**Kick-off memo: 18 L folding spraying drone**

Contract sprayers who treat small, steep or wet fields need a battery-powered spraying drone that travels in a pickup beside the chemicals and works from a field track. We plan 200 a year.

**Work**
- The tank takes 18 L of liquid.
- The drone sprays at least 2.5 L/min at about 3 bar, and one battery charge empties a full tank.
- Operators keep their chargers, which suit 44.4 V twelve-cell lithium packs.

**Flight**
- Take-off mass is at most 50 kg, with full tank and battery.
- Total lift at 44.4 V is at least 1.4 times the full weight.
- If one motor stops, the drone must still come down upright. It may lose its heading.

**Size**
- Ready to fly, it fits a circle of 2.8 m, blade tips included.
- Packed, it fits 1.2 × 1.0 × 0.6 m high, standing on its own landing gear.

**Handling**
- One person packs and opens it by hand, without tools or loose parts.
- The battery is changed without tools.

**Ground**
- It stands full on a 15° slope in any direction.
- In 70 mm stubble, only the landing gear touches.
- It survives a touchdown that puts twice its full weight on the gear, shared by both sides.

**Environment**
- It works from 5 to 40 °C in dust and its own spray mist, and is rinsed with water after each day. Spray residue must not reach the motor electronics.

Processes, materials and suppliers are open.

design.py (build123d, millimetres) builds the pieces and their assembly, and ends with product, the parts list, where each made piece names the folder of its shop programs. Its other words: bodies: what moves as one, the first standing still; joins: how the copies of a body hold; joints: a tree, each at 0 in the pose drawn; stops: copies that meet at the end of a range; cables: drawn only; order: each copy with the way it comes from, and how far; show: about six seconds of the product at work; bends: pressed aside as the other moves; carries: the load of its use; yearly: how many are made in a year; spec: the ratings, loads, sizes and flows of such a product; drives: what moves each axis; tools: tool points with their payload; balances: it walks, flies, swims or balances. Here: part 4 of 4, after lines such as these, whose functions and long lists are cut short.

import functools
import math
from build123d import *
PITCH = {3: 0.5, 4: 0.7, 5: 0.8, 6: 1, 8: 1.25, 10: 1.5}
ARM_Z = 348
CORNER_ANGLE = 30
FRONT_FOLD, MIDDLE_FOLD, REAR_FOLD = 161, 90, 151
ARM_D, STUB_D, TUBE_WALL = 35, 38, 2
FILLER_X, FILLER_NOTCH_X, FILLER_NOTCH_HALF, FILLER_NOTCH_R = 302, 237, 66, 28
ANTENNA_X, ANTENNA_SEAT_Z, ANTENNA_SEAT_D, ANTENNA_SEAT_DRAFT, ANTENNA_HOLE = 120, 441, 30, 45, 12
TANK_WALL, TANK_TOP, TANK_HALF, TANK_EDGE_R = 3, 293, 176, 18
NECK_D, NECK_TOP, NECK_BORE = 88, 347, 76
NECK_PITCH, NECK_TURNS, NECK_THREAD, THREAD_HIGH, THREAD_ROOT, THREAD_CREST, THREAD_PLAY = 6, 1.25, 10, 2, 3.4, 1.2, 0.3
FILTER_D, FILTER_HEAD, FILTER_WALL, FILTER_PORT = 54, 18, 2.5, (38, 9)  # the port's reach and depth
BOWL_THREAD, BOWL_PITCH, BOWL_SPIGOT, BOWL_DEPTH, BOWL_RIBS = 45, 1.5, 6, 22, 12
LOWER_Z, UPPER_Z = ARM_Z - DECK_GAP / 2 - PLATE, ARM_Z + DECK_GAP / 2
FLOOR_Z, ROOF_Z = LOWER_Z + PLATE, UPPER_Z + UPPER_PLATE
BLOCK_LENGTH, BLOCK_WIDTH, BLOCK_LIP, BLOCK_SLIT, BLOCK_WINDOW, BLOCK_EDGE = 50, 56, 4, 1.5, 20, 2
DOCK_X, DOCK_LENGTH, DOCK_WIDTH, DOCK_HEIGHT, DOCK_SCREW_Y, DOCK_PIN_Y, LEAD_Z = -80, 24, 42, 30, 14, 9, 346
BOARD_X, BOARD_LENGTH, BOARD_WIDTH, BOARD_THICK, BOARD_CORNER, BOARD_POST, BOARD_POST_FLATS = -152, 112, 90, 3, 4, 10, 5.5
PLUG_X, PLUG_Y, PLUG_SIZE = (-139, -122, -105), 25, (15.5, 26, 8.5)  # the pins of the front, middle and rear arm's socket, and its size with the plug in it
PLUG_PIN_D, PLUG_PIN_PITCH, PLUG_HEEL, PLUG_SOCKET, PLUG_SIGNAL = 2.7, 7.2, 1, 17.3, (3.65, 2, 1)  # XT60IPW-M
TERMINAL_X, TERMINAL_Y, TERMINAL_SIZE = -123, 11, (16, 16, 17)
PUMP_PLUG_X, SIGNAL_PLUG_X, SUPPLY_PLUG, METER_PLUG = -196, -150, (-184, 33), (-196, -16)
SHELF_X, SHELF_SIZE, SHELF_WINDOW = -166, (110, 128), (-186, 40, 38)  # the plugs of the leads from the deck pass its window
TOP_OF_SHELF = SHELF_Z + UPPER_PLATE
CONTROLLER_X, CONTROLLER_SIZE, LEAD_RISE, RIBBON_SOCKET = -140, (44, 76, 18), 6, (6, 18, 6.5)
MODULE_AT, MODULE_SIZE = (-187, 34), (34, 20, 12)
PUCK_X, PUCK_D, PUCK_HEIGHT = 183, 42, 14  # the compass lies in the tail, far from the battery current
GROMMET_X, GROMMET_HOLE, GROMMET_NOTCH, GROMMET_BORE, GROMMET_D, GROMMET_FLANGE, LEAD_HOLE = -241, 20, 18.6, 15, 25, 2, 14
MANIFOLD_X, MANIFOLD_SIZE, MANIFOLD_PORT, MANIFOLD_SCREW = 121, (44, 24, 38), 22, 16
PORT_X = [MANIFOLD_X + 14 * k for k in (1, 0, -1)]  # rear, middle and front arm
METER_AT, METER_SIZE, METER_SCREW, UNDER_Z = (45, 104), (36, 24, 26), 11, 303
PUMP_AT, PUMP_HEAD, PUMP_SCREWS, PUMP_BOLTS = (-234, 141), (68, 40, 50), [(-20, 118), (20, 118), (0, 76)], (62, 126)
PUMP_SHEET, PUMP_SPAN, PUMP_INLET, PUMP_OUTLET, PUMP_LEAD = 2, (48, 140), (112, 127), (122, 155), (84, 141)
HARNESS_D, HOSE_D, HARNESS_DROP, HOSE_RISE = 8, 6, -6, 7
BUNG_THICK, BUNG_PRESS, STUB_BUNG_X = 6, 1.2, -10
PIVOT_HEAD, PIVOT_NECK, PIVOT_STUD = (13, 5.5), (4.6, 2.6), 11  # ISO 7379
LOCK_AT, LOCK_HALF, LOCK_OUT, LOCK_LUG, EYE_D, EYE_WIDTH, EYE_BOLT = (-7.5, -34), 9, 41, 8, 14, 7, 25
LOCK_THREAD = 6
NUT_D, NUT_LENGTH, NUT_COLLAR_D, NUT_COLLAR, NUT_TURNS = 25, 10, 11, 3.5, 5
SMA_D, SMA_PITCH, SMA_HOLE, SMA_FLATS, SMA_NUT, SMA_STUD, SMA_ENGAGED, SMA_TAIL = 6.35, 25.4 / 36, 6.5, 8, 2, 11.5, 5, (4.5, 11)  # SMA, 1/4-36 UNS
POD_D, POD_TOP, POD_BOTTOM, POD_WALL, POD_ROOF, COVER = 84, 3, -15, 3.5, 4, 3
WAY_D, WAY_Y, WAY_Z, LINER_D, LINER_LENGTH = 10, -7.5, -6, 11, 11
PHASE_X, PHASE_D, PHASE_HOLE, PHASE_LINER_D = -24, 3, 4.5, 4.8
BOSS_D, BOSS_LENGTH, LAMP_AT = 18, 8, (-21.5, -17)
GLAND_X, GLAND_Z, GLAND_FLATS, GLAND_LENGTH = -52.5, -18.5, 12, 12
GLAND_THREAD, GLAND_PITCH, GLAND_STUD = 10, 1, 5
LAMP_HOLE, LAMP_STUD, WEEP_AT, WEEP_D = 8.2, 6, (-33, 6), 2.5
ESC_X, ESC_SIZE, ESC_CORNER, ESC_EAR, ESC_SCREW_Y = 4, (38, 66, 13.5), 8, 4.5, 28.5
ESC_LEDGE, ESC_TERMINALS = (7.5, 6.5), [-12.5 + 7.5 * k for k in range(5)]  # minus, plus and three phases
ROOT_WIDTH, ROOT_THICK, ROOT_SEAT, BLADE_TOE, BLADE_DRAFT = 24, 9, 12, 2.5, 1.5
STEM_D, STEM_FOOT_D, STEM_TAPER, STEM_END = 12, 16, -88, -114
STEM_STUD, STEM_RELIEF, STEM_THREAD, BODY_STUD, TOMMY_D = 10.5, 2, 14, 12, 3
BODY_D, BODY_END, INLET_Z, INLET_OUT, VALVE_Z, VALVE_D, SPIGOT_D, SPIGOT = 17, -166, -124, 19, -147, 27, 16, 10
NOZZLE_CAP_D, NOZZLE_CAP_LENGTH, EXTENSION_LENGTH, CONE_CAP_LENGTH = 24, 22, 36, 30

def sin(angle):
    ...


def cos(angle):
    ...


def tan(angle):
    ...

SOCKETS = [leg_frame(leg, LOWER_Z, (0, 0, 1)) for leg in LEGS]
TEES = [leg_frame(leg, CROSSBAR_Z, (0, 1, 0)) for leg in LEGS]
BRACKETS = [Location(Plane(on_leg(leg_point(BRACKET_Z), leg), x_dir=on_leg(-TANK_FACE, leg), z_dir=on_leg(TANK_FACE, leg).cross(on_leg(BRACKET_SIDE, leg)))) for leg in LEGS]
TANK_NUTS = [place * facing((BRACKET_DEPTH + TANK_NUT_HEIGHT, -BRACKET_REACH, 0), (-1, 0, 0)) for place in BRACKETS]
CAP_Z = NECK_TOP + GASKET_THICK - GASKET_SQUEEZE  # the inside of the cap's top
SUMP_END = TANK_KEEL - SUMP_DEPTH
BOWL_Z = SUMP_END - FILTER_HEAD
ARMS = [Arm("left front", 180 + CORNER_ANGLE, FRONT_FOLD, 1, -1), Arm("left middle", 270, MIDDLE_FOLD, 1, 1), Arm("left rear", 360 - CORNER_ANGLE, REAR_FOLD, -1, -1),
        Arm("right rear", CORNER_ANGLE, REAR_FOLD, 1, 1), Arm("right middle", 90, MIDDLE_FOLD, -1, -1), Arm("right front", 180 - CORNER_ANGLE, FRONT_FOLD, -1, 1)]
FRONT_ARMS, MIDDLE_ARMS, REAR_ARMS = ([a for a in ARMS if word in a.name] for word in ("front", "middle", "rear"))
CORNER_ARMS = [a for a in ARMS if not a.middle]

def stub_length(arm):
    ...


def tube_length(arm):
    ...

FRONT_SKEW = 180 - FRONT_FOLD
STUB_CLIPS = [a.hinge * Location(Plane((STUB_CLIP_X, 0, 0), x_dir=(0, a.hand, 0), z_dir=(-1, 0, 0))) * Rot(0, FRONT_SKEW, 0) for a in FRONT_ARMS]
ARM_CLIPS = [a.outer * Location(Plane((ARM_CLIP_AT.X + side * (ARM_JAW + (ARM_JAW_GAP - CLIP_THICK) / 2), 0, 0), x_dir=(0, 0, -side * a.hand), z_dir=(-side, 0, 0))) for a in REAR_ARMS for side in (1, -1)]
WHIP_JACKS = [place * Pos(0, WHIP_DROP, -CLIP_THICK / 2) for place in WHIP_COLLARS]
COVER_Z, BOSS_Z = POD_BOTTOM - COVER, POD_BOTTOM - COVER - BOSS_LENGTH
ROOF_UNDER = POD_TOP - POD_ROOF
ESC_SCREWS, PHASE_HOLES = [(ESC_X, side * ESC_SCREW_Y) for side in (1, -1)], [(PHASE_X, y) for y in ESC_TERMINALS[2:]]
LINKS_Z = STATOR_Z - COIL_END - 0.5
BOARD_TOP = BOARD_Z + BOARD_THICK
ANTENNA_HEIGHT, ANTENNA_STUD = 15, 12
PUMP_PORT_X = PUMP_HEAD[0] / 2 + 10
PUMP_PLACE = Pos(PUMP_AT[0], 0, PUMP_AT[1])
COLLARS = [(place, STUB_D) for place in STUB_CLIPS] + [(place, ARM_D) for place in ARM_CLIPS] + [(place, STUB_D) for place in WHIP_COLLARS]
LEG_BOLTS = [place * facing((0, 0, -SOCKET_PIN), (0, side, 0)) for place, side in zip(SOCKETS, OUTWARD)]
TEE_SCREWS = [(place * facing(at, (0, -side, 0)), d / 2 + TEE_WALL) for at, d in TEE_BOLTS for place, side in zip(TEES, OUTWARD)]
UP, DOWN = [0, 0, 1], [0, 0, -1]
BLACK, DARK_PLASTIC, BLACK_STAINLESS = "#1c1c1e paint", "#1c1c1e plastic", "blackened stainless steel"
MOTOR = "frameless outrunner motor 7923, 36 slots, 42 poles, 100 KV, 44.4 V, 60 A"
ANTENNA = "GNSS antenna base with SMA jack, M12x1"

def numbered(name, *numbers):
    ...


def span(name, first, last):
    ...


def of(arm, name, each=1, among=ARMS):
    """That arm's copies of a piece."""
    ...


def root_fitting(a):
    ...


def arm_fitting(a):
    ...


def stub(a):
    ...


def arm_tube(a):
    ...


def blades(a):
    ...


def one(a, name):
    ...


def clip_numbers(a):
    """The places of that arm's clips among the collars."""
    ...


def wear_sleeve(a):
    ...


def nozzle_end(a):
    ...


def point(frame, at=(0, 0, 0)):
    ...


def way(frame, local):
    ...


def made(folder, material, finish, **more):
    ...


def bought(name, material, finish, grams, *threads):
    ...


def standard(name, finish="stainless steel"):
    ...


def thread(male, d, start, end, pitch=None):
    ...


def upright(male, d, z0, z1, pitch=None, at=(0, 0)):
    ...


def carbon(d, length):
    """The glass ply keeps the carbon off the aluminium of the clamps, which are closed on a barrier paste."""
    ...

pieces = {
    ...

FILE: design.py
    "Board post": bought("hexagon standoff M3 x 10, female-female, 5.5 across flats, brass", "brass", "brass", 1.76,
                         *[upright(False, 3, z, BOARD_POST / 2) for z in (0, BOARD_POST)]),
    "Board screw": standard("ISO7380 M3x6"),
    "Arm plug": bought("keyed power plug XT60I-F in its board socket XT60IPW-M, 2 poles 60 A and a signal pin, side entry", "PA6", "#e8b800 plastic", 8),
    "Battery terminal": bought("board power terminal M8, 36 pins, 400 A, with screw, ring lug and insulating boot", "brass", "brass", 24),
    "Damper": bought("hollow damping ball 14 x 10 for 7 mm holes, 35 Shore A, 1 N/mm", "silicone", "black rubber", 0.7),
    "Controller shelf": made("controller_shelf", "phenolic laminate", DARK_PLASTIC),
    "Flight controller": bought("agricultural flight controller with IMUs, barometer and GNSS receiver, 5 V 5 W", "aluminium", "grey anodised", 110),
    "Power module": bought("power module, 60 V to 5 V 3 A, with voltage sensing", "aluminium", "red anodised", 35),
    "Receiver": bought("radio receiver 2.4 GHz with two antenna ports, 5 V 1 W", "ABS", DARK_PLASTIC, 15),
    "Compass": bought("compass and GNSS patch module, 5 V 0.5 W", "ABS", DARK_PLASTIC, 30),
    "Antenna base": bought(ANTENNA, "PA6", DARK_PLASTIC, 12, upright(True, 12, 0, -ANTENNA_STUD, 1)),
    "Antenna contact": bought(ANTENNA, "brass", "brass", 3),
    "Antenna nut": standard("ISO4035 M12x1"),
    "Corner stub": carbon(STUB_D, stub_length(CORNER_ARMS[0])), "Middle stub": carbon(STUB_D, stub_length(MIDDLE_ARMS[0])),
    "Corner tube": carbon(ARM_D, tube_length(CORNER_ARMS[0])), "Middle tube": carbon(ARM_D, tube_length(MIDDLE_ARMS[0])),
    "Stub bung": made("stub_bung", "rubber EPDM", "black rubber"), "Arm bung": made("arm_bung", "rubber EPDM", "black rubber"),
    "Left root fitting": made("left_root_fitting", "aluminium 7075-T6", "black anodised"),
    "Right root fitting": made("right_root_fitting", "aluminium 7075-T6", "black anodised"),
    "Left short-fold fitting": made("left_short_fold_fitting", "aluminium 7075-T6", "black anodised"),
    "Right short-fold fitting": made("right_short_fold_fitting", "aluminium 7075-T6", "black anodised"),
    "Left arm fitting": made("left_arm_fitting", "aluminium 7075-T6", "black anodised"),
    "Right arm fitting": made("right_arm_fitting", "aluminium 7075-T6", "black anodised"),
    "Fitting screw": standard("ISO4762 M3x12"), "Locating screw": standard("ISO7380 M3x5"), "Block locating screw": standard("ISO7380 M3x5"), "Mount locating screw": standard("ISO7380 M3x5"),
    "Hinge bush": made("hinge_bush", "phosphor bronze", "bronze"),
    "Pivot bolt": bought("shoulder screw 8 x 30, M6, ISO 7379, stainless", "stainless steel 304", BLACK_STAINLESS, 19, upright(True, 6, -PIVOT_NECK[1], -PIVOT_STUD)),
    "Pivot nut": standard("ISO7040 M6", BLACK_STAINLESS),
    "Eye bolt": bought("swing bolt DIN 444 M6 x 25", "stainless steel 304", "stainless steel", 11, thread(True, LOCK_THREAD, (9, 0, 0), (EYE_BOLT, 0, 0))),
    "Eye pin": standard("ISO2338 6x18"),
    "Lock nut": made("lock_nut", "aluminium 7075-T6", "black anodised", threads=[upright(False, LOCK_THREAD, 0, NUT_LENGTH)]),
    "Stub clip": made("stub_clip", "acetal (POM)", DARK_PLASTIC),
    "Arm clip": made("arm_clip", "acetal (POM)", DARK_PLASTIC),
    "Collar screw": standard("ISO4762 M3x16", BLACK_STAINLESS), "Collar nut": standard("ISO10511 M3", BLACK_STAINLESS),
    "Wear sleeve": made("wear_sleeve", "rubber EPDM", "black rubber"), "Short wear sleeve": made("short_wear_sleeve", "rubber EPDM", "black rubber"),
    "Antenna collar": made("antenna_collar", "acetal (POM)", DARK_PLASTIC),
    "Antenna jack": bought("SMA bulkhead jack, 1/4-36, crimped on an RG316 lead", "brass", "brass", 4.7, upright(True, SMA_D, 0, SMA_STUD, SMA_PITCH)),
    "Jack nut": bought("SMA panel nut 1/4-36, hexagon 8, 2 thick", "brass", "brass", 0.4, upright(False, SMA_D, 0, SMA_NUT, SMA_PITCH)),
    "Whip antenna": bought("hinged whip antenna 2.4 GHz, 5 dBi, SMA plug", "TPE", DARK_PLASTIC, 22, upright(False, SMA_D, 0, SMA_ENGAGED + 1, SMA_PITCH)),
    "Motor mount": made("motor_mount", "aluminium 6061-T6", "#1287c4 anodised"),
    "Mount screw": standard("ISO4762 M3x12"),
    "Cable liner": made("cable_liner", "rubber EPDM", "black rubber"),
    "Phase liner": made("phase_liner", "silicone", "black rubber"),
    "Blade rest": made("blade_rest", "rubber EPDM", "black rubber"),
    "Mount cover": made("mount_cover", "aluminium 6061-T6", "#1287c4 anodised", threads=[upright(False, 8, BOSS_Z, POD_BOTTOM)]),
    "Cover screw": standard("ISO7380 M3x8"),
    "Speed controller": bought("potted field-oriented speed controller, 44.4 V 60 A, 66 x 38 x 13.5, cooled through its base, with screw terminals", "aluminium and epoxy", DARK_PLASTIC, 60),
    "Controller screw": standard("ISO7380 M3x8"),
    "Hose gland": bought("miniature gland M10x1 for 4 to 6 mm, nickel-plated brass, IP68", "brass", "nickel", 7, upright(True, GLAND_THREAD, 0, GLAND_STUD, GLAND_PITCH)),
    "Navigation lamp": bought("green LED navigation lamp, M8x0.75, 12 V 0.5 W", "PC", "clear", 3, upright(True, 8, 0, LAMP_STUD, 0.75)),
    "Lamp nut": bought("thin panel nut M8x0.75, hexagon 10, 2 thick, brass", "brass", "nickel", 0.7, upright(False, 8, 0, 2, 0.75)),
    "Motor base": made("motor_base", "aluminium 6061-T6", "#1287c4 anodised"),
    "Motor screw": standard("ISO10642 M4x10"),
    "Stator core": bought(MOTOR, "electrical steel", "dark grey steel", 305),
    "Stator winding": bought(MOTOR, "copper", "copper", 135),
    "Magnet ring": bought(MOTOR, "steel and neodymium", "#e6e6e6 paint", 140),
    "Bearing outer ring": standard("BEARING 6901"), "Bearing inner ring": standard("BEARING 6901"),  # sealed on both sides
    "Bearing spacer": made("bearing_spacer", "aluminium 6061-T6", "aluminium"),
    "Motor bell": made("motor_bell", "aluminium 6061-T6", "#0f6cab anodised"),
    "Motor shaft": made("motor_shaft", "stainless steel 303", "stainless steel"),
    "Circlip": bought("shaft circlip DIN 471 12 x 1, groove 11.5 x 1.1", "spring steel", "blackened spring steel", 0.5),
    "Propeller hub": made("propeller_hub", "aluminium 7075-T6", "black anodised"),
    "Hub strap": made("hub_strap", "aluminium 7075-T6", "black anodised"),
    "Hub screw": standard("ISO7380 M4x30"), "Blade bolt": standard("ISO7380 M5x20", BLACK_STAINLESS),
    "Blade washer": bought("polymer thrust washer 8 x 18 x 1", "PTFE", DARK_PLASTIC, 0.4),
    "Blade sleeve": made("blade_sleeve", "stainless steel 303", "stainless steel"),
    "Friction ring": {**standard("ORING 12x2", "black rubber"), "material": "rubber FKM"},
    "CCW blade": made("ccw_blade", "PA6-GF30", "#2b2b2b plastic"),
    "CW blade": made("cw_blade", "PA6-GF30", "#2b2b2b plastic"),
    "Nozzle stem": made("nozzle_stem", "aluminium 6061-T6", "black anodised", threads=[upright(True, 8, BOSS_Z + STEM_RELIEF, BOSS_Z + STEM_STUD), upright(False, 8, STEM_END, STEM_END + STEM_THREAD)]),
    "Nozzle body": bought("nozzle body with diaphragm anti-drip valve and stainless M8 stud, 6 mm push-in, 10 bar", "PP", DARK_PLASTIC, 30,
                          upright(True, 8, STEM_END, STEM_END + BODY_STUD), upright(True, SPIGOT_D, BODY_END, BODY_END - SPIGOT, 1.5)),
    "Nozzle cap": bought("nozzle cap with seal", "PP", "#1f8a45 plastic", 6, upright(False, SPIGOT_D, 0, -SPIGOT, 1.5)),
    "Fan tip": bought("flat-fan spray tip 110-015", "acetal (POM)", "#1f8a45 plastic", 1.5),
    "Nozzle extension": bought("nozzle extension with tip strainer", "PP", DARK_PLASTIC, 13, upright(False, SPIGOT_D, 0, -SPIGOT, 1.5), upright(True, SPIGOT_D, -EXTENSION_LENGTH, -EXTENSION_LENGTH - SPIGOT, 1.5)),
    "Long cap": bought("long nozzle cap with seal", "PP", "#1f8a45 plastic", 8, upright(False, SPIGOT_D, 0, -SPIGOT, 1.5)),
    "Long tip": bought("air-induction spray tip 110-01", "acetal (POM)", "#d9741c plastic", 2.5),
}

bodies, joints, stops, drives, bends = {"frame": []}, [], [], [], []
# Screws, studs and plain nuts in metal threads are set with removable threadlocker
joins = [["Filter head-1", "Tank-1", "weld"], ["Filter screen-1", "Filter head-1", "press"], ["Strainer-1", "Filler neck-1", "rests"], ["Grommet-1", "Lower plate-1", "snap"]]
joins += [[name, plate, "snap"] for name in span("Damper", 1, 4) for plate in ("Upper plate-1", "Controller shelf-1")]
joins += [[name, "Tank-1", "weld"] for name in ["Filler neck-1", *span("Tank nut", 1, 4)]]
joins += [[f"{piece}-{k}", f"Skid-{(k + 1) // 2}", how] for piece, how in (("Leg sleeve", "glue"), ("Tank bracket", "clamp")) for k in range(1, 5)]
joins += [[name, "Battery tray-1", "glue"] for name in ("Battery pad-1", "Tank pad-1")]
joins += [["Battery-1", "Upper plate-1", "snap"]]
joins += [[name, "Power board-1", "solder"] for name in span("Arm plug", 1, 6) + span("Battery terminal", 1, 2)]
# These four sit on double-sided foam tape, and peel off again
joins += [[name, "Controller shelf-1", "glue"] for name in ("Flight controller-1", "Power module-1", "Receiver-1")] + [["Compass-1", "Upper plate-1", "glue"]]
joins += [[name, stub(a), "clamp"] for a in FRONT_ARMS for name in of(a, "Stub clip", 1, FRONT_ARMS)] + [[name, stub(a), "clamp"] for a in REAR_ARMS for name in of(a, "Antenna collar", 1, REAR_ARMS)]
EYE_BACK = 90  # how far a swing bolt can fall back beyond its parked place
NUT_OFF = 13  # turns that take a lock nut off its bolt; a parked nut is run down as far as a locked one

for a in ARMS:
    arm, rotor, fold = f"{a.name} arm", f"{a.name} rotor", f"{a.name} fold"
    bodies[arm] = ([arm_fitting(a), arm_tube(a), of(a, "Fitting screw", 2)[1], of(a, "Locating screw", 2)[1]] + wear_sleeve(a) + of(a, "Arm clip", 2, REAR_ARMS) + nozzle_end(a)
                   + numbered("Collar screw", *clip_numbers(a)) + numbered("Collar nut", *clip_numbers(a))
                   + [name for piece, each in (("Hinge bush", 2), ("Motor mount", 1), ("Mount screw", 4), ("Arm bung", 1), ("Cable liner", 1), ("Phase liner", 3), ("Blade rest", 1), ("Mount cover", 1), ("Cover screw", 3),
                                               ("Mount locating screw", 1), ("Speed controller", 1), ("Controller screw", 2), ("Hose gland", 1), ("Navigation lamp", 1), ("Lamp nut", 1), ("Motor base", 1), ("Motor screw", 4), ("Stator core", 1),
                                               ("Stator winding", 1), ("Bearing outer ring", 2), ("Nozzle stem", 1), ("Nozzle body", 1)) for name in of(a, piece, each)])
    bodies[rotor] = [name for piece, each in (("Magnet ring", 1), ("Motor bell", 1), ("Motor shaft", 1), ("Bearing inner ring", 2), ("Bearing spacer", 1), ("Circlip", 1), ("Propeller hub", 1), ("Hub strap", 1), ("Hub screw", 2),
                                              ("Blade bolt", 2), ("Blade washer", 4), ("Blade sleeve", 2)) for name in of(a, piece, each)]
    bodies[f"{a.name} swing bolt"], bodies[f"{a.name} lock nut"] = of(a, "Eye bolt"), of(a, "Lock nut")
    beside = f"{a.name.split()[0]} middle"
    first = {} if a.middle else {f"{beside} fold": -MIDDLE_FOLD, f"{beside} swing": 90}
    unfolded = {**first, fold: -a.fold}
    joints.append({"name": fold, "type": "hinge", "on": "frame", "moves": arm, "at": point(a.pivot), "axis": [0, 0, a.hand], "range": [-a.fold, 0], **({"after": first} if first else {})})
    stops += [{"joint": fold, "at": end, "between": [arm_fitting(a), root_fitting(a)]} for end in ([-a.fold] if a.middle else [-a.fold, 0])]
    joints.append({"name": f"{a.name} swing", "type": "hinge", "on": "frame", "moves": f"{a.name} swing bolt", "at": point(a.eye), "axis": [0, 0, a.hand], "range": [-EYE_BACK, 90],
                   "after": {**unfolded, f"{a.name} lock": -360 * NUT_TURNS}, "holds_by": "hand"})
    stops.append({"joint": f"{a.name} swing", "at": 90, "between": [one(a, "Eye bolt"), arm_fitting(a)]})
    joints.append({"name": f"{a.name} lock", "type": "screw", "on": f"{a.name} swing bolt", "moves": f"{a.name} lock nut", "at": point(a.nut), "axis": way(a.nut, DOWN), "pitch": PITCH[LOCK_THREAD],
                   "range": [-360 * NUT_OFF, 0], "after": {**unfolded, f"{a.name} swing": 90}, "comes_out": True})
    stops.append({"joint": f"{a.name} lock", "at": 0, "between": [one(a, "Lock nut"), arm_fitting(a)]})
    joints.append({"name": rotor, "type": "hinge", "on": arm, "moves": rotor, "at": point(a.motor), "axis": [0, 0, a.spin], "after": unfolded})
    # The rated torque is 13 kPa of shear on the 79 x 23 stator, and gives 81 N of thrust; a hover with a full tank, 44 kg, takes 72 N and 2.65 N m at 2,900 rpm.
    # Full throttle gives 5 N m and 136 N on a fresh pack, 4.3 N m and 115 N at 44.4 V. 4,400 rpm is the motor's speed without load
    drives.append({"joint": rotor, "by": [one(a, "Stator core"), one(a, "Magnet ring")], "rated": 3, "peak": 5, "speed": 4400 * 6})
    for k, (place, blade, side) in enumerate(zip(a.blades, blades(a), (1, -1))):
        name = f"{a.name} blade {k + 1}"
        bodies[name] = [blade, of(a, "Friction ring", 2)[k]]
        joints.append({"name": name, "type": "hinge", "on": rotor, "moves": name, "at": point(place), "axis": [0, 0, -side], "range": [0, 180 + 2 * BLADE_TOE], "after": unfolded,
                       "holds_by": [of(a, "Friction ring", 2)[k], of(a, "Blade washer", 4)[2 * k + 1]]})
        stops.append({"joint": name, "at": 0, "between": [blade, one(a, "Propeller hub")]})
    # The eye pin is also centre-punched at both ends, and the speed controller lies on heat paste
    joins += [[one(a, "Root block"), stub(a), "clamp"], [root_fitting(a), stub(a), "clamp"], [arm_fitting(a), arm_tube(a), "clamp"], [one(a, "Motor mount"), arm_tube(a), "clamp"],
              [one(a, "Eye pin"), root_fitting(a), "press"], [one(a, "Blade rest"), one(a, "Motor mount"), "glue"],
              [one(a, "Stator core"), one(a, "Motor base"), "glue"], [one(a, "Magnet ring"), one(a, "Motor bell"), "glue"], [one(a, "Motor shaft"), one(a, "Motor bell"), "press"],
              [one(a, "Circlip"), one(a, "Motor shaft"), "snap"], [one(a, "Stub bung"), stub(a), "press"], [one(a, "Arm bung"), arm_tube(a), "press"],
              [one(a, "Cable liner"), one(a, "Motor mount"), "press"]]
    joins += [[name, arm_fitting(a), "press"] for name in of(a, "Hinge bush", 2)] + [[name, one(a, "Motor base"), "press"] for name in of(a, "Bearing outer ring", 2)]
    joins += [[name, one(a, "Motor shaft"), "press"] for name in of(a, "Bearing inner ring", 2)] + [[name, one(a, "Motor base"), "press"] for name in of(a, "Phase liner", 3)]
    joins += [[name, arm_tube(a), "glue"] for name in wear_sleeve(a)] + [[name, arm_tube(a), "clamp"] for name in of(a, "Arm clip", 2, REAR_ARMS)]

# The jaws of the clips spring open more than the rubber sleeves give, and each rear arm is held by its clips on the middle arm
for a in MIDDLE_ARMS + FRONT_ARMS:
    clips = of(a, "Arm clip", 2, MIDDLE_ARMS) or of(a, "Stub clip", 1, FRONT_ARMS)
    next(j for j in joints if j["name"] == f"{a.name} fold")["holds_by"] = [clips[0], *wear_sleeve(a)]
    bends += [[*wear_sleeve(a), clip] for clip in clips]

CAP_OFF = 3.5  # turns that lift the cap off the neck
bodies["filler cap"] = ["Tank cap-1", "Cap gasket-1"]
joins.append(["Cap gasket-1", "Tank cap-1", "press"])  # stretched over the spigot
joints.append({"name": "filler", "type": "screw", "on": "frame", "moves": "filler cap", "at": [FILLER_X, 0, CAP_Z], "axis": UP, "pitch": NECK_PITCH, "range": [0, 360 * CAP_OFF], "comes_out": True})
stops.append({"joint": "filler", "at": 0, "between": ["Cap gasket-1", "Filler neck-1"]})
BOWL_OFF = 5  # turns that take the bowl off, to rinse the screen
bodies["filter bowl"] = ["Filter bowl-1"]
joints.append({"name": "filter", "type": "screw", "on": "frame", "moves": "filter bowl", "at": [0, 0, BOWL_Z], "axis": DOWN, "pitch": BOWL_PITCH, "range": [0, 360 * BOWL_OFF], "comes_out": True})
stops.append({"joint": "filter", "at": 0, "between": ["Filter bowl-1", "Filter head-1"]})
bodies["pump shaft"] = ["Pump rotor-1"]
joints.append({"name": "pump", "type": "hinge", "on": "frame", "moves": "pump shaft", "at": point(PUMP_PLACE), "axis": [0, 1, 0]})
drives.append({"joint": "pump", "by": ["Pump-1", "Pump rotor-1"], "rated": 0.16, "peak": 0.4, "speed": 3000 * 6})


def put(names, source=None, travel=40):
    return {"put": [names] if isinstance(names, str) else names, **({"from": source, "travel": travel} if source else {})}


def group(name, *steps):
    return {"group": name, "steps": list(steps)}


def bolt_steps(screw_name, nut_name, place, head, length):
    """A through bolt whose head lies that way in that frame."""
    return [put(screw_name, way(place, head), length + 2), put(nut_name, way(place, [-v for v in head]), 8)]


def collar_steps(k):
    return bolt_steps(f"Collar screw-{k}", f"Collar nut-{k}", COLLARS[k - 1][0], (-1, 0, 0), 16)


def tee_screw_steps(k):
    return bolt_steps(f"Tee screw-{k}", f"Tee nut-{k}", TEE_SCREWS[k - 1][0], UP, 25)


def skid_group(side):
    steps = [put(f"Skid-{side}")]
    for k in (2 * side - 1, 2 * side):
        along = way(SOCKETS[k - 1], UP)
        steps += [put(f"{hand} tee shell-{k}", way(TEES[k - 1], source), 20) for hand, source in (("Left", (0, 1, 0)), ("Right", (0, -1, 0)))] + tee_screw_steps(k)
        steps += [put(f"{piece}-{k}", along, 190) for piece in ("Tank bracket", "Leg sleeve", "Leg socket")]
        steps += bolt_steps(f"Leg bolt-{k}", f"Leg nut-{k}", LEG_BOLTS[k - 1], UP, 30) + bolt_steps(f"Bracket screw-{k}", f"Bracket nut-{k}", BRACKETS[k - 1], (-1, 0, 0), 20)
    return group(f"skid {side}", *steps)


def fitting_screw_steps(a, k):
    source = way((a.hinge, a.outer)[k], (0, -a.hand, 0))
    return [put(of(a, "Fitting screw", 2)[k], source, 15), put(of(a, "Locating screw", 2)[k], source, 8)]


def stub_group(a):
    out, across = way(a.hinge, (1, 0, 0)), way(a.eye, (1, 0, 0))
    clip = []
    if a in FRONT_ARMS:
        k = FRONT_ARMS.index(a) + 1
        clip = [put(f"Stub clip-{k}", out, 140), *collar_steps(k)]
    if a in REAR_ARMS:
        k = REAR_ARMS.index(a) + 1
        clip = [put(f"Antenna collar-{k}", out, 220), *collar_steps(len(STUB_CLIPS) + len(ARM_CLIPS) + k), put(f"Antenna jack-{k}", way(a.hinge, (-1, 0, 0)), 14), put(f"Jack nut-{k}", out, 10)]
    return group(f"{a.name} stub", put(stub(a)), *clip, put(root_fitting(a), out, 55), *fitting_screw_steps(a, 0),
                 put(one(a, "Eye bolt"), across, 20), put(one(a, "Eye pin"), UP, 25), put(one(a, "Lock nut"), across, 18))


def arm_groups(a):
    """The rotor is balanced as a unit, and its shaft guides it over the stator. Harness and hose are drawn through the open tube, and the pod is wired before its cover goes on."""
    back, bearings = way(a.outer, (-1, 0, 0)), list(zip(of(a, "Bearing outer ring", 2), of(a, "Bearing inner ring", 2)))
    collars = wear_sleeve(a) + of(a, "Arm clip", 2, REAR_ARMS)
    return [group(f"{a.name} bell", put(one(a, "Motor bell")), put(one(a, "Motor shaft"), UP, 46), put(one(a, "Magnet ring"), DOWN, 42)),
            group(f"{a.name} motor", put(one(a, "Motor base")), put(list(bearings[0]), DOWN, 12), put(one(a, "Bearing spacer"), UP, 30), put(list(bearings[1]), UP, 10),
                  put([one(a, "Stator core"), one(a, "Stator winding")], UP, 30), put(f"@{a.name} bell", UP, 42), put(one(a, "Circlip"), DOWN, 8)),
            group(f"{a.name} cover", put(one(a, "Mount cover")), put(one(a, "Navigation lamp"), DOWN, 10), put(one(a, "Lamp nut"), UP, 12)),
            group(f"{a.name} knuckle", put(arm_fitting(a)), put(of(a, "Hinge bush", 2)[0], UP, 10), put(of(a, "Hinge bush", 2)[1], DOWN, 10)),
            group(f"{a.name} arm", put(one(a, "Motor mount")), put(f"@{a.name} motor", UP, 25), put(of(a, "Motor screw", 4), DOWN, 28), put(of(a, "Phase liner", 3), DOWN, 28),
                  put(one(a, "Speed controller"), DOWN, 20), put(of(a, "Controller screw", 2), DOWN, 20),
                  put(one(a, "Cable liner"), back, 65), put(one(a, "Hose gland"), DOWN, 10), put(arm_tube(a), back, 45), put(one(a, "Mount locating screw"), DOWN, 8), put(of(a, "Mount screw", 4), UP, 25),
                  put(one(a, "Arm bung"), back, 12), put(f"@{a.name} cover", DOWN, 20), put(of(a, "Cover screw", 3), DOWN, 12), put(one(a, "Blade rest"), UP, 10), *([put(collars, back, 330)] if collars else []),
                  *[step for k in clip_numbers(a) for step in collar_steps(k)], put(f"@{a.name} knuckle", back, 55), *fitting_screw_steps(a, 1),
                  put(one(a, "Nozzle stem"), DOWN, 15), put(one(a, "Nozzle body"), DOWN, 15), *[put(name, DOWN, 30) for name in nozzle_end(a)])]


def hinge_steps(a):
    source = way(a.hinge, (1, 0, 0) if a.middle else (sin(FRONT_SKEW), a.hand * cos(FRONT_SKEW), 0))
    return [put(f"@{a.name} arm", source, 60), put(one(a, "Pivot bolt"), UP, 45), put(one(a, "Pivot nut"), DOWN, 12)]


def propeller_steps(a):
    washers = of(a, "Blade washer", 4)
    return [put(one(a, "Propeller hub"), UP, 20), put(washers[::2], UP, 15), put(of(a, "Blade sleeve", 2), UP, 15), *[put(blade, UP, 40) for blade in blades(a)[::-a.spin]],
            put(of(a, "Friction ring", 2), UP, 10), put(washers[1::2], UP, 10), put(one(a, "Hub strap"), UP, 10), put(of(a, "Hub screw", 2) + of(a, "Blade bolt", 2), UP, 25)]


order = [
    put("Tank-1"), put("Filler neck-1", UP, 15), put("Filter head-1", DOWN, 15), *[put(f"Tank nut-{k}", way(place, UP), 18) for k, place in enumerate(TANK_NUTS, 1)],
    group("pump", put("Pump bracket-1"), put(["Pump-1", "Pump rotor-1"], UP, 60), put(span("Pump screw", 1, 3), DOWN, 12),
          put(span("Pump bolt", 1, 2), [-1, 0, 0], 33), put(span("Saddle washer", 1, 2), [1, 0, 0], 30), put("Front crossbar-1", [1, 0, 0], 30),
          put(span("Saddle washer", 3, 4), [1, 0, 0], 14), put(span("Pump nut", 1, 2), [1, 0, 0], 10)),
    put("@pump", DOWN, 60), put("Rear crossbar-1", DOWN, 60),
    skid_group(1), put("@skid 1", [0, -1, 0], 90), skid_group(2), put("@skid 2", [0, 1, 0], 90),
    *[step for k in range(5, 9) for step in tee_screw_steps(k)], *[put(f"Tank screw-{k}", way(place, UP), 22) for k, place in enumerate(TANK_NUTS, 1)],
    group("tray", put("Battery tray-1"), put("Battery pad-1", UP, 110), put("Tank pad-1", DOWN, 10)),
    group("board", put("Power board-1"), put(span("Arm plug", 1, 6) + span("Battery terminal", 1, 2), UP, 10)),
    group("lower deck", put("Lower plate-1"), put("Grommet-1", [-1, 0, 0], 32), put(["Battery socket-1", "Manifold-1"], UP, 10), put(span("Unit screw", 1, 4), DOWN, 12),
          put("@tray", DOWN, 60), put(span("Tray bolt", 1, 4), UP, 12), put(span("Tray nut", 1, 4), DOWN, 8),
          put(span("Board post", 1, 5), UP, 10), put(span("Board screw", 1, 5), DOWN, 10), put("@board", UP, 40), put(span("Board screw", 6, 10), UP, 25),
          put("Flow meter-1", DOWN, 10), put(span("Unit screw", 5, 6), UP, 12),
          put(span("Root block", 1, 6), UP, 50), put(span("Block screw", 1, 24), DOWN, 15), put(span("Standoff", 1, 8), UP, 50), put(span("Standoff screw", 1, 8), DOWN, 12), put(span("Well wall", 1, 2), UP, 50)),
    put("@lower deck", UP, 130), put(span("Socket screw", 1, 8), UP, 60),
    # The arms are hung while the deck is open: their leads are drawn through the stubs, the slit bungs go over them, and they are plugged in
    *[step for a in ARMS for step in (stub_group(a), put(f"@{a.name} stub", way(a.hinge, (1, 0, 0)), 100))], put(span("Block locating screw", 1, 6), UP, 10),
    *[step for a in CORNER_ARMS + MIDDLE_ARMS for step in arm_groups(a) + hinge_steps(a)], *[put(one(a, "Stub bung"), way(a.hinge, (-1, 0, 0)), 22) for a in ARMS],
    group("upper deck", put("Upper plate-1"), put(span("Damper", 1, 4), UP, 15), put("Battery guide-1", UP, 15), put(span("Guide screw", 1, 4), DOWN, 12),
          put("Tail post-1", UP, 10), put("Standoff screw-13", DOWN, 12)),
    put("@upper deck", UP, 60), put(span("Block clamp screw", 1, 24), UP, 40), put(span("Standoff screw", 9, 12), UP, 12), put(span("Canopy post", 1, 4), UP, 12),
    put("Controller shelf-1", UP, 15), put(["Flight controller-1", "Power module-1", "Receiver-1", "Compass-1"], UP, 20),
    group("canopy", put("Canopy-1"), put(["Antenna base-1", "Antenna contact-1"], UP, 15), put("Antenna nut-1", DOWN, 15)),
    put("@canopy", UP, 150), put(span("Canopy screw", 1, 5), UP, 20),
    *[step for a in MIDDLE_ARMS + CORNER_ARMS for step in propeller_steps(a)],
    *[put(f"Whip antenna-{k}", way(place, UP), 12) for k, place in enumerate(WHIP_JACKS, 1)],
    put("Filter screen-1", DOWN, 10), put("Bowl seal-1", DOWN, 25), put("Filter bowl-1", DOWN, 25),
    put("Strainer-1", UP, 150), group("cap", put("Tank cap-1"), put("Cap gasket-1", DOWN, 25)),
    {"put": ["@cap"], "path": [[0, 0, CAP_OFF * NECK_PITCH], [0, 0, 85]], "lead": NECK_PITCH, "at": [FILLER_X, 0, CAP_Z]}, put("Battery-1", UP, 280),
]

# Supply and wiring
#   44.4 V rail: the 12S pack, 126 A in hover with a full tank, and 325 A for seconds at full throttle on a fresh pack. It runs through the pack's 400 A fuse and its shunt, the 400 A anti-spark socket,
#   two 35 mm2 silicone leads and two 400 A terminals to the power board. The pack reports current and charge to the flight controller by CAN. Pulling the pack isolates everything.
#   Each motor: a 60 A speed controller in its mount, 21 A in hover and 54 A at most, fed by a sheathed harness (2 x 4 mm2 in FEP, and the throttle wire) from its keyed plug on the board.
#   The plug's shell is snapped on after the harness is drawn in. As on other multirotors the branches have no fuse, whose opening would stop a sound motor. That must change before flight: a shorted harness could burn before the pack's fuse opens.
#   The harness and the three 2.5 mm2 phase leads end in ring lugs on the controller's terminals; the lug for plus is too small for the screw of minus. The lugs are left out
#   Each lamp: 12 V, 40 mA from its speed controller, by a plug and a loop that lets the cover down.
#   Pump: 44.4 V, 1.4 A through a 5 A fuse on the board, with its PWM wire in the same sheath.
#   5 V rail: the power module, 3 A, through a 2 A fuse on the board; it feeds the flight controller, and that the receiver, the compass and the flow meter.
#   One ribbon brings the six throttle signals, the pump's signal and the meter's pulses between board and controller. The handset's stop command cuts all throttles.
#   The antenna lead unscrews from its base before the canopy is lifted clear. Each whip has its own coaxial lead to the receiver, which takes the stronger signal.

def cable(name, d, finish, *points):
    return {"name": name, "d": d, "finish": finish, "through": list(points)}


def fixed(*points):
    return [["frame", [round(v, 2) for v in at], list(heading)] for at, heading in points]


def along(body, frame, *points):
    return [[body, point(frame, at), way(frame, heading)] for at, heading in points]


X, Y, BACK, RIGHTWARD = (1, 0, 0), (0, 1, 0), (-1, 0, 0), (0, -1, 0)
BEND = 25
LANES = (77, 88)  # beside the battery well: for the far corner arm, and for the middle arm


def inboard(a, end, starts, port_y, z):
    """From a plug in the nose (end -1) or a port in the tail (end 1) through the bung of that arm's stub."""
    side, place = (1 if "right" in a.name else -1), a.name.split()[1]
    rank = 1 if a.middle else 0 if (place == "front") == (end < 0) else 2
    x, out, lane, on = starts[rank], (0, side, 0), LANES[rank == 1], (-end, 0, 0)
    points = fixed(((x, side * port_y, z), out))
    if rank == 0:
        points += fixed(((x, side * ((abs(x) + BEND * sin(CORNER_ANGLE)) * tan(CORNER_ANGLE) - BEND * cos(CORNER_ANGLE)), z), out))
    else:
        points += fixed(((x, side * (lane - BEND), z), out), ((x - end * BEND, side * lane, z), on), ((end * BEND if a.middle else -end * 120, side * lane, z), on))
    return points + along("frame", a.block, *[((at, 0, z - ARM_Z), X) for at in [-BLOCK_LENGTH / 2] * a.middle + [STUB_BUNG_X, STUB_BUNG_X + BUNG_THICK]])


def over_hinge(a, z):
    """In the stub, harness and hose are laid round each other. As the arm unfolds, their lay swells toward the bore and takes up the 76 mm (42 on a middle arm) that the fold drew out."""
    quarters, start = 4 * LAY_TURNS[a.middle], a.root + STUB_BUNG_X + BUNG_THICK - a.radius
    step = (-HINGE_SLACK - start) / (quarters + 1)
    lay = [((start + (k + 0.5) * step, z * sin(90 * k), z * cos(90 * k)), (step, z * cos(90 * k) * math.pi / 2, -z * sin(90 * k) * math.pi / 2)) for k in range(1, quarters)]
    return along("frame", a.hinge, *lay, ((-HINGE_SLACK, 0, z), X)) + along(f"{a.name} arm", a.outer, ((HINGE_SLACK, 0, z), X), ((60, 0, z), X))


HINGE_SLACK, LAY_TURNS = 4, (4, 2)  # in a corner stub and in a middle one
ESC_FACE, GLAND_TOP, PHASE_BEND = ESC_X - ESC_SIZE[0] / 2, GLAND_Z + GLAND_STUD, 3 * PHASE_D
TERMINAL_Z, LAMP_BEND = ROOF_UNDER - ESC_LEDGE[1] - PHASE_D / 2 - 0.2, 3.8
cables = []
for a in ARMS:
    arm = f"{a.name} arm"
    cables += [cable(f"{a.name} harness", HARNESS_D, "black rubber", *inboard(a, -1, PLUG_X, PLUG_Y + PLUG_SIZE[1] - PLUG_HEEL, ARM_Z + HARNESS_DROP), *over_hinge(a, HARNESS_DROP),
                     *along(arm, a.motor, ((-170, 0, WAY_Z), X), ((-90, WAY_Y, WAY_Z), X), ((ESC_FACE, WAY_Y, WAY_Z), X))),
               cable(f"{a.name} hose", HOSE_D, "clear", *inboard(a, 1, PORT_X, MANIFOLD_PORT, ARM_Z + HOSE_RISE), *over_hinge(a, HOSE_RISE),
                     *along(arm, a.motor, ((GLAND_X - HOSE_RISE + GLAND_TOP, 0, HOSE_RISE), X), ((GLAND_X, 0, GLAND_TOP), DOWN), ((GLAND_X, 0, GLAND_Z - GLAND_LENGTH), DOWN), ((-36, 5, -52), (1, 0.3, -0.45)),
                            ((4, 14, -68), (1, 0, -0.45)), ((INLET_OUT + 20, 0, INLET_Z + 20), DOWN), ((INLET_OUT, 0, INLET_Z), BACK))),
               *[cable(f"{a.name} phase {phase}", PHASE_D, "black rubber", *along(arm, a.motor, ((x, y, LINKS_Z), DOWN), ((x, y, TERMINAL_Z + PHASE_BEND), DOWN), ((ESC_FACE + 1, y, TERMINAL_Z), X)))
                 for phase, (x, y) in zip("UVW", PHASE_HOLES)],
               *[cable(f"{a.name} lamp {pole}", 1.2, finish, *along(arm, a.motor, ((ESC_FACE, LAMP_AT[1] - 2 * LAMP_BEND, z), BACK), ((LAMP_AT[0] - 3, LAMP_AT[1] - 2 * LAMP_BEND, z), BACK),
                                                                    ((LAMP_AT[0] - 3, LAMP_AT[1], z), X), ((LAMP_AT[0] + x, LAMP_AT[1], z - x - 3), DOWN), ((LAMP_AT[0] + x, LAMP_AT[1], COVER_Z + LAMP_STUD), DOWN)))
                 for pole, finish, x, z in (("plus", "red rubber", 2.8, -2.5), ("minus", "black rubber", 1, -4.3))]]

PUMP_X, SUMP_Z, SIDE_Y = PUMP_AT[0] + PUMP_PORT_X, SUMP_END - FILTER_PORT[1], TANK_HALF + 7
HEADER_Z, LEAD_LEVEL = BOARD_TOP + 9, TOP_OF_SHELF + LEAD_RISE
CONTROLLER_FACE, RISER_X, UNDER_SHELF = CONTROLLER_X - CONTROLLER_SIZE[0] / 2, SHELF_WINDOW[0], UPPER_Z - 8
PUMP_DROP, METER_DROP = ((GROMMET_X, side * 3.5) for side in (1, -1))
cables += [
    *[cable(name, 11, finish, *fixed(((DOCK_X - DOCK_LENGTH / 2, y, LEAD_Z), BACK), ((TERMINAL_X + TERMINAL_SIZE[0] / 2, y, LEAD_Z), BACK)))
      for name, finish, y in (("battery plus", "red rubber", TERMINAL_Y), ("battery minus", "black rubber", -TERMINAL_Y))],
    cable("suction hose", 12, "clear", *fixed(((-FILTER_PORT[0], 0, SUMP_Z), BACK), ((-112, 56, SUMP_Z + 3), (-0.5, 1, 0)), ((PUMP_X, *PUMP_INLET), BACK))),
    cable("pressure hose", 8, "clear", *fixed(((PUMP_X, *PUMP_OUTLET), X), ((PUMP_X + BEND, PUMP_OUTLET[0] + BEND, PUMP_OUTLET[1]), Y), ((PUMP_X + BEND, SIDE_Y - BEND, PUMP_OUTLET[1]), Y),
                                            ((PUMP_X + BEND, SIDE_Y, PUMP_OUTLET[1] + BEND), UP), ((PUMP_X + BEND, SIDE_Y, UNDER_Z - BEND), UP), ((PUMP_X + BEND, SIDE_Y - BEND, UNDER_Z), RIGHTWARD),
                                            ((PUMP_X + BEND, METER_AT[1] + BEND, UNDER_Z), RIGHTWARD), ((PUMP_X + 2 * BEND, METER_AT[1], UNDER_Z), X), ((METER_AT[0] - 26, METER_AT[1], UNDER_Z), X))),
    cable("feed hose", 8, "clear", *fixed(((METER_AT[0] + 26, METER_AT[1], UNDER_Z), X), ((MANIFOLD_X - BEND, METER_AT[1], UNDER_Z), X), ((MANIFOLD_X, METER_AT[1] - BEND, UNDER_Z), RIGHTWARD),
                                        ((MANIFOLD_X, BEND, UNDER_Z), RIGHTWARD), ((MANIFOLD_X, 0, UNDER_Z + BEND), UP))),
    cable("pump lead", 5, "black rubber", *fixed(((PUMP_PLUG_X - 6, 0, HEADER_Z), BACK), ((*PUMP_DROP, HEADER_Z - 16), DOWN), ((*PUMP_DROP, UNDER_Z + 16), DOWN), ((PUMP_DROP[0], PUMP_DROP[1] + 16, UNDER_Z), Y),
                                               ((-180, 100, UNDER_Z - 3), Y), ((-176, SIDE_Y - 16, UNDER_Z - 3), Y), ((-176, SIDE_Y, UNDER_Z - 19), DOWN), ((-178, SIDE_Y, PUMP_LEAD[1] + 16), DOWN),
                                               ((-178, SIDE_Y - 16, PUMP_LEAD[1]), RIGHTWARD), ((-178, PUMP_LEAD[0] + 16, PUMP_LEAD[1]), RIGHTWARD), ((-194, *PUMP_LEAD), BACK),
                                               ((PUMP_AT[0] + PUMP_HEAD[2] / 2, *PUMP_LEAD), BACK))),
    cable("meter lead", 3, "black rubber", *fixed(((METER_PLUG[0] - 4, METER_PLUG[1], HEADER_Z), BACK), ((*METER_DROP, HEADER_Z - 16), DOWN), ((*METER_DROP, UNDER_Z + 17), DOWN),
                                                ((METER_DROP[0] + 16, METER_DROP[1], UNDER_Z + 7), X), ((-135, 50, UNDER_Z + 7), (0.5, 1, 0)), ((-95, METER_AT[1] - 6, UNDER_Z + 8), X),
                                                ((METER_AT[0] - METER_SIZE[0] / 2, METER_AT[1] - 5, UNDER_Z + 11), X))),
    cable("signal ribbon", 1, "grey plastic", *fixed(((SIGNAL_PLUG_X, 0, HEADER_Z), UP), ((SIGNAL_PLUG_X - 12, 0, UNDER_SHELF - 4), BACK), ((RISER_X, 0, UNDER_SHELF - 4), BACK), ((RISER_X - 12, 0, UNDER_SHELF + 8), UP),
                                                    ((RISER_X - 12, 0, LEAD_LEVEL), UP), ((RISER_X, 0, LEAD_LEVEL + 12), X), ((CONTROLLER_FACE, 0, LEAD_LEVEL), X), ((CONTROLLER_FACE + RIBBON_SOCKET[0], 0, LEAD_LEVEL), X))),
    cable("module supply", 3, "red rubber", *fixed(((*SUPPLY_PLUG, HEADER_Z), UP), ((SUPPLY_PLUG[0], SUPPLY_PLUG[1] - 11, UNDER_SHELF - 4), RIGHTWARD), ((SUPPLY_PLUG[0], SUPPLY_PLUG[1] - 22, UNDER_SHELF + 7), UP),
                                                  ((SUPPLY_PLUG[0], SUPPLY_PLUG[1] - 22, LEAD_LEVEL - 11), UP), ((SUPPLY_PLUG[0], MODULE_AT[1] - MODULE_SIZE[1] / 2, LEAD_LEVEL), Y))),

    cable("battery data", 3, "black rubber", *fixed(((DOCK_X - DOCK_LENGTH / 2, 0, LEAD_Z + 5), BACK), ((TERMINAL_X, -5, UNDER_SHELF - 2), BACK), ((SIGNAL_PLUG_X, -14, UNDER_SHELF), BACK), ((RISER_X + 12, -14, UNDER_SHELF), BACK),
                                                   ((RISER_X, -14, UNDER_SHELF + 12), UP), ((RISER_X, -14, LEAD_LEVEL - 12), UP), ((RISER_X + 12, -14, LEAD_LEVEL), X), ((CONTROLLER_FACE, -14, LEAD_LEVEL), X))),
    *[cable(name, 3, "black rubber", *fixed(((x, y, LEAD_LEVEL), X), ((CONTROLLER_FACE, y, LEAD_LEVEL), X)))
      for name, x, y in (("controller supply", MODULE_AT[0] + MODULE_SIZE[0] / 2, 30), ("receiver lead", MODULE_AT[0] + MODULE_SIZE[0] / 2, -30))],
    cable("compass lead", 3, "black rubber", *fixed(((PUCK_X - PUCK_D / 2, 0, ROOF_Z + 8), BACK), ((PUCK_X - 50, 30, LEAD_LEVEL), Y), ((ANTENNA_X - 20, 84, LEAD_LEVEL), BACK),
                                                  ((CONTROLLER_X + BEND, 84, LEAD_LEVEL), BACK), ((CONTROLLER_X, 59, LEAD_LEVEL), RIGHTWARD), ((CONTROLLER_X, CONTROLLER_SIZE[1] / 2, LEAD_LEVEL), RIGHTWARD))),
    cable("antenna lead", 3, "black rubber", *fixed(((ANTENNA_X, 0, ANTENNA_SEAT_Z - ANTENNA_STUD), DOWN), ((ANTENNA_X, -30, LEAD_LEVEL), RIGHTWARD), ((ANTENNA_X - 40, -84, LEAD_LEVEL), BACK),
                                                  ((CONTROLLER_X + BEND, -84, LEAD_LEVEL), BACK), ((CONTROLLER_X, -59, LEAD_LEVEL), Y), ((CONTROLLER_X, -CONTROLLER_SIZE[1] / 2, LEAD_LEVEL), Y))),
]

# Each whip's lead enters by the stub's notch, climbs beside the stub and runs forward past the bay; the right one goes round the front of the shelf
WHIP_LANE, WHIP_BEND, RECEIVER_FRONT = 92, 18, MODULE_AT[0] - MODULE_SIZE[0] / 2
WHIP_LEAD_ENDS = [[((MODULE_AT[0] + WHIP_BEND, -WHIP_LANE, LEAD_LEVEL), BACK), ((MODULE_AT[0], WHIP_BEND - WHIP_LANE, LEAD_LEVEL), Y), ((MODULE_AT[0], -MODULE_AT[1] - MODULE_SIZE[1] / 2, LEAD_LEVEL), Y)],
                  [((RECEIVER_FRONT + WHIP_BEND, WHIP_LANE, LEAD_LEVEL), BACK), ((RECEIVER_FRONT - WHIP_BEND, WHIP_LANE - 2 * WHIP_BEND, LEAD_LEVEL), RIGHTWARD),
                   ((RECEIVER_FRONT - WHIP_BEND, WHIP_BEND - MODULE_AT[1], LEAD_LEVEL), RIGHTWARD), ((RECEIVER_FRONT, -MODULE_AT[1], LEAD_LEVEL), X)]]
for a, jack, side, end in zip(REAR_ARMS, WHIP_JACKS, (-1, 1), WHIP_LEAD_ENDS):
    cables.append(cable(f"{a.name} whip lead", 2.5, "black rubber", *along("frame", jack, ((0, 0, -SMA_TAIL[1]), DOWN)),
                        *fixed(((238, side * 106, ARM_Z), UP), ((200, side * WHIP_LANE, LEAD_LEVEL), BACK), *end)))

# The tank is vented; the pump lifts the liquid to 3 bar, and the hoses join these passages.
flows = [{"of": "water", "bar": 0.05, "in": [FILLER_X, 0, NECK_TOP - 10], "out": [2 - FILTER_PORT[0], 0, SUMP_Z], "bore": 8},
         {"of": "water", "bar": 3, "in": [MANIFOLD_X, 0, FLOOR_Z + 4], "out": [MANIFOLD_X, MANIFOLD_PORT - 2, ARM_Z + HOSE_RISE], "bore": 3.5},
         {"of": "water", "bar": 3, "in": point(ARMS[0].motor, (INLET_OUT - 2, 0, INLET_Z)), "out": point(ARMS[0].motor, (0, 0, BODY_END - NOZZLE_CAP_LENGTH - 0.5)), "bore": 1}]

product = {
    "name": "Six-rotor folding crop sprayer, 18 L",
    "yearly": 200,
    "pieces": pieces, "bodies": bodies, "joins": joins, "joints": joints, "stops": stops, "bends": bends, "drives": drives, "cables": cables, "order": order,
    "tools": [{"on": "Tank-1", "at": [0, 0, 220], "payload_kg": 18}],
    "balances": True,
    "carries": [{"on": ["Tank-1"], "newtons": 180}],
    "show": [
        {"move": {**{f"{a.name} fold": -a.fold for a in MIDDLE_ARMS}, **{f"{a.name} lock": -360 * NUT_TURNS for a in ARMS}}, "seconds": 1},
        {"move": {f"{a.name} swing": 90 for a in MIDDLE_ARMS}, "seconds": 0.3},
        {"move": {f"{a.name} fold": -a.fold for a in CORNER_ARMS}, "seconds": 1.5},
        {"move": {f"{a.name} swing": 90 for a in CORNER_ARMS}, "seconds": 0.3},
        {"move": {f"{a.name} lock": 0 for a in ARMS}, "seconds": 0.4},
        {"move": {f"{a.name} blade {k}": 90 + BLADE_TOE for a in ARMS for k in (1, 2)}, "seconds": 1},
        {"move": {**{f"{a.name} rotor": 1440 for a in ARMS}, "pump": 1440}, "seconds": 3, "steady": True},
    ],
    "spec": {"grams": 25000, "volts": 44.4, "watts": 5600, "loads": [{"in": "Tank-1", "bar": 0.05}], "flows": flows},
}
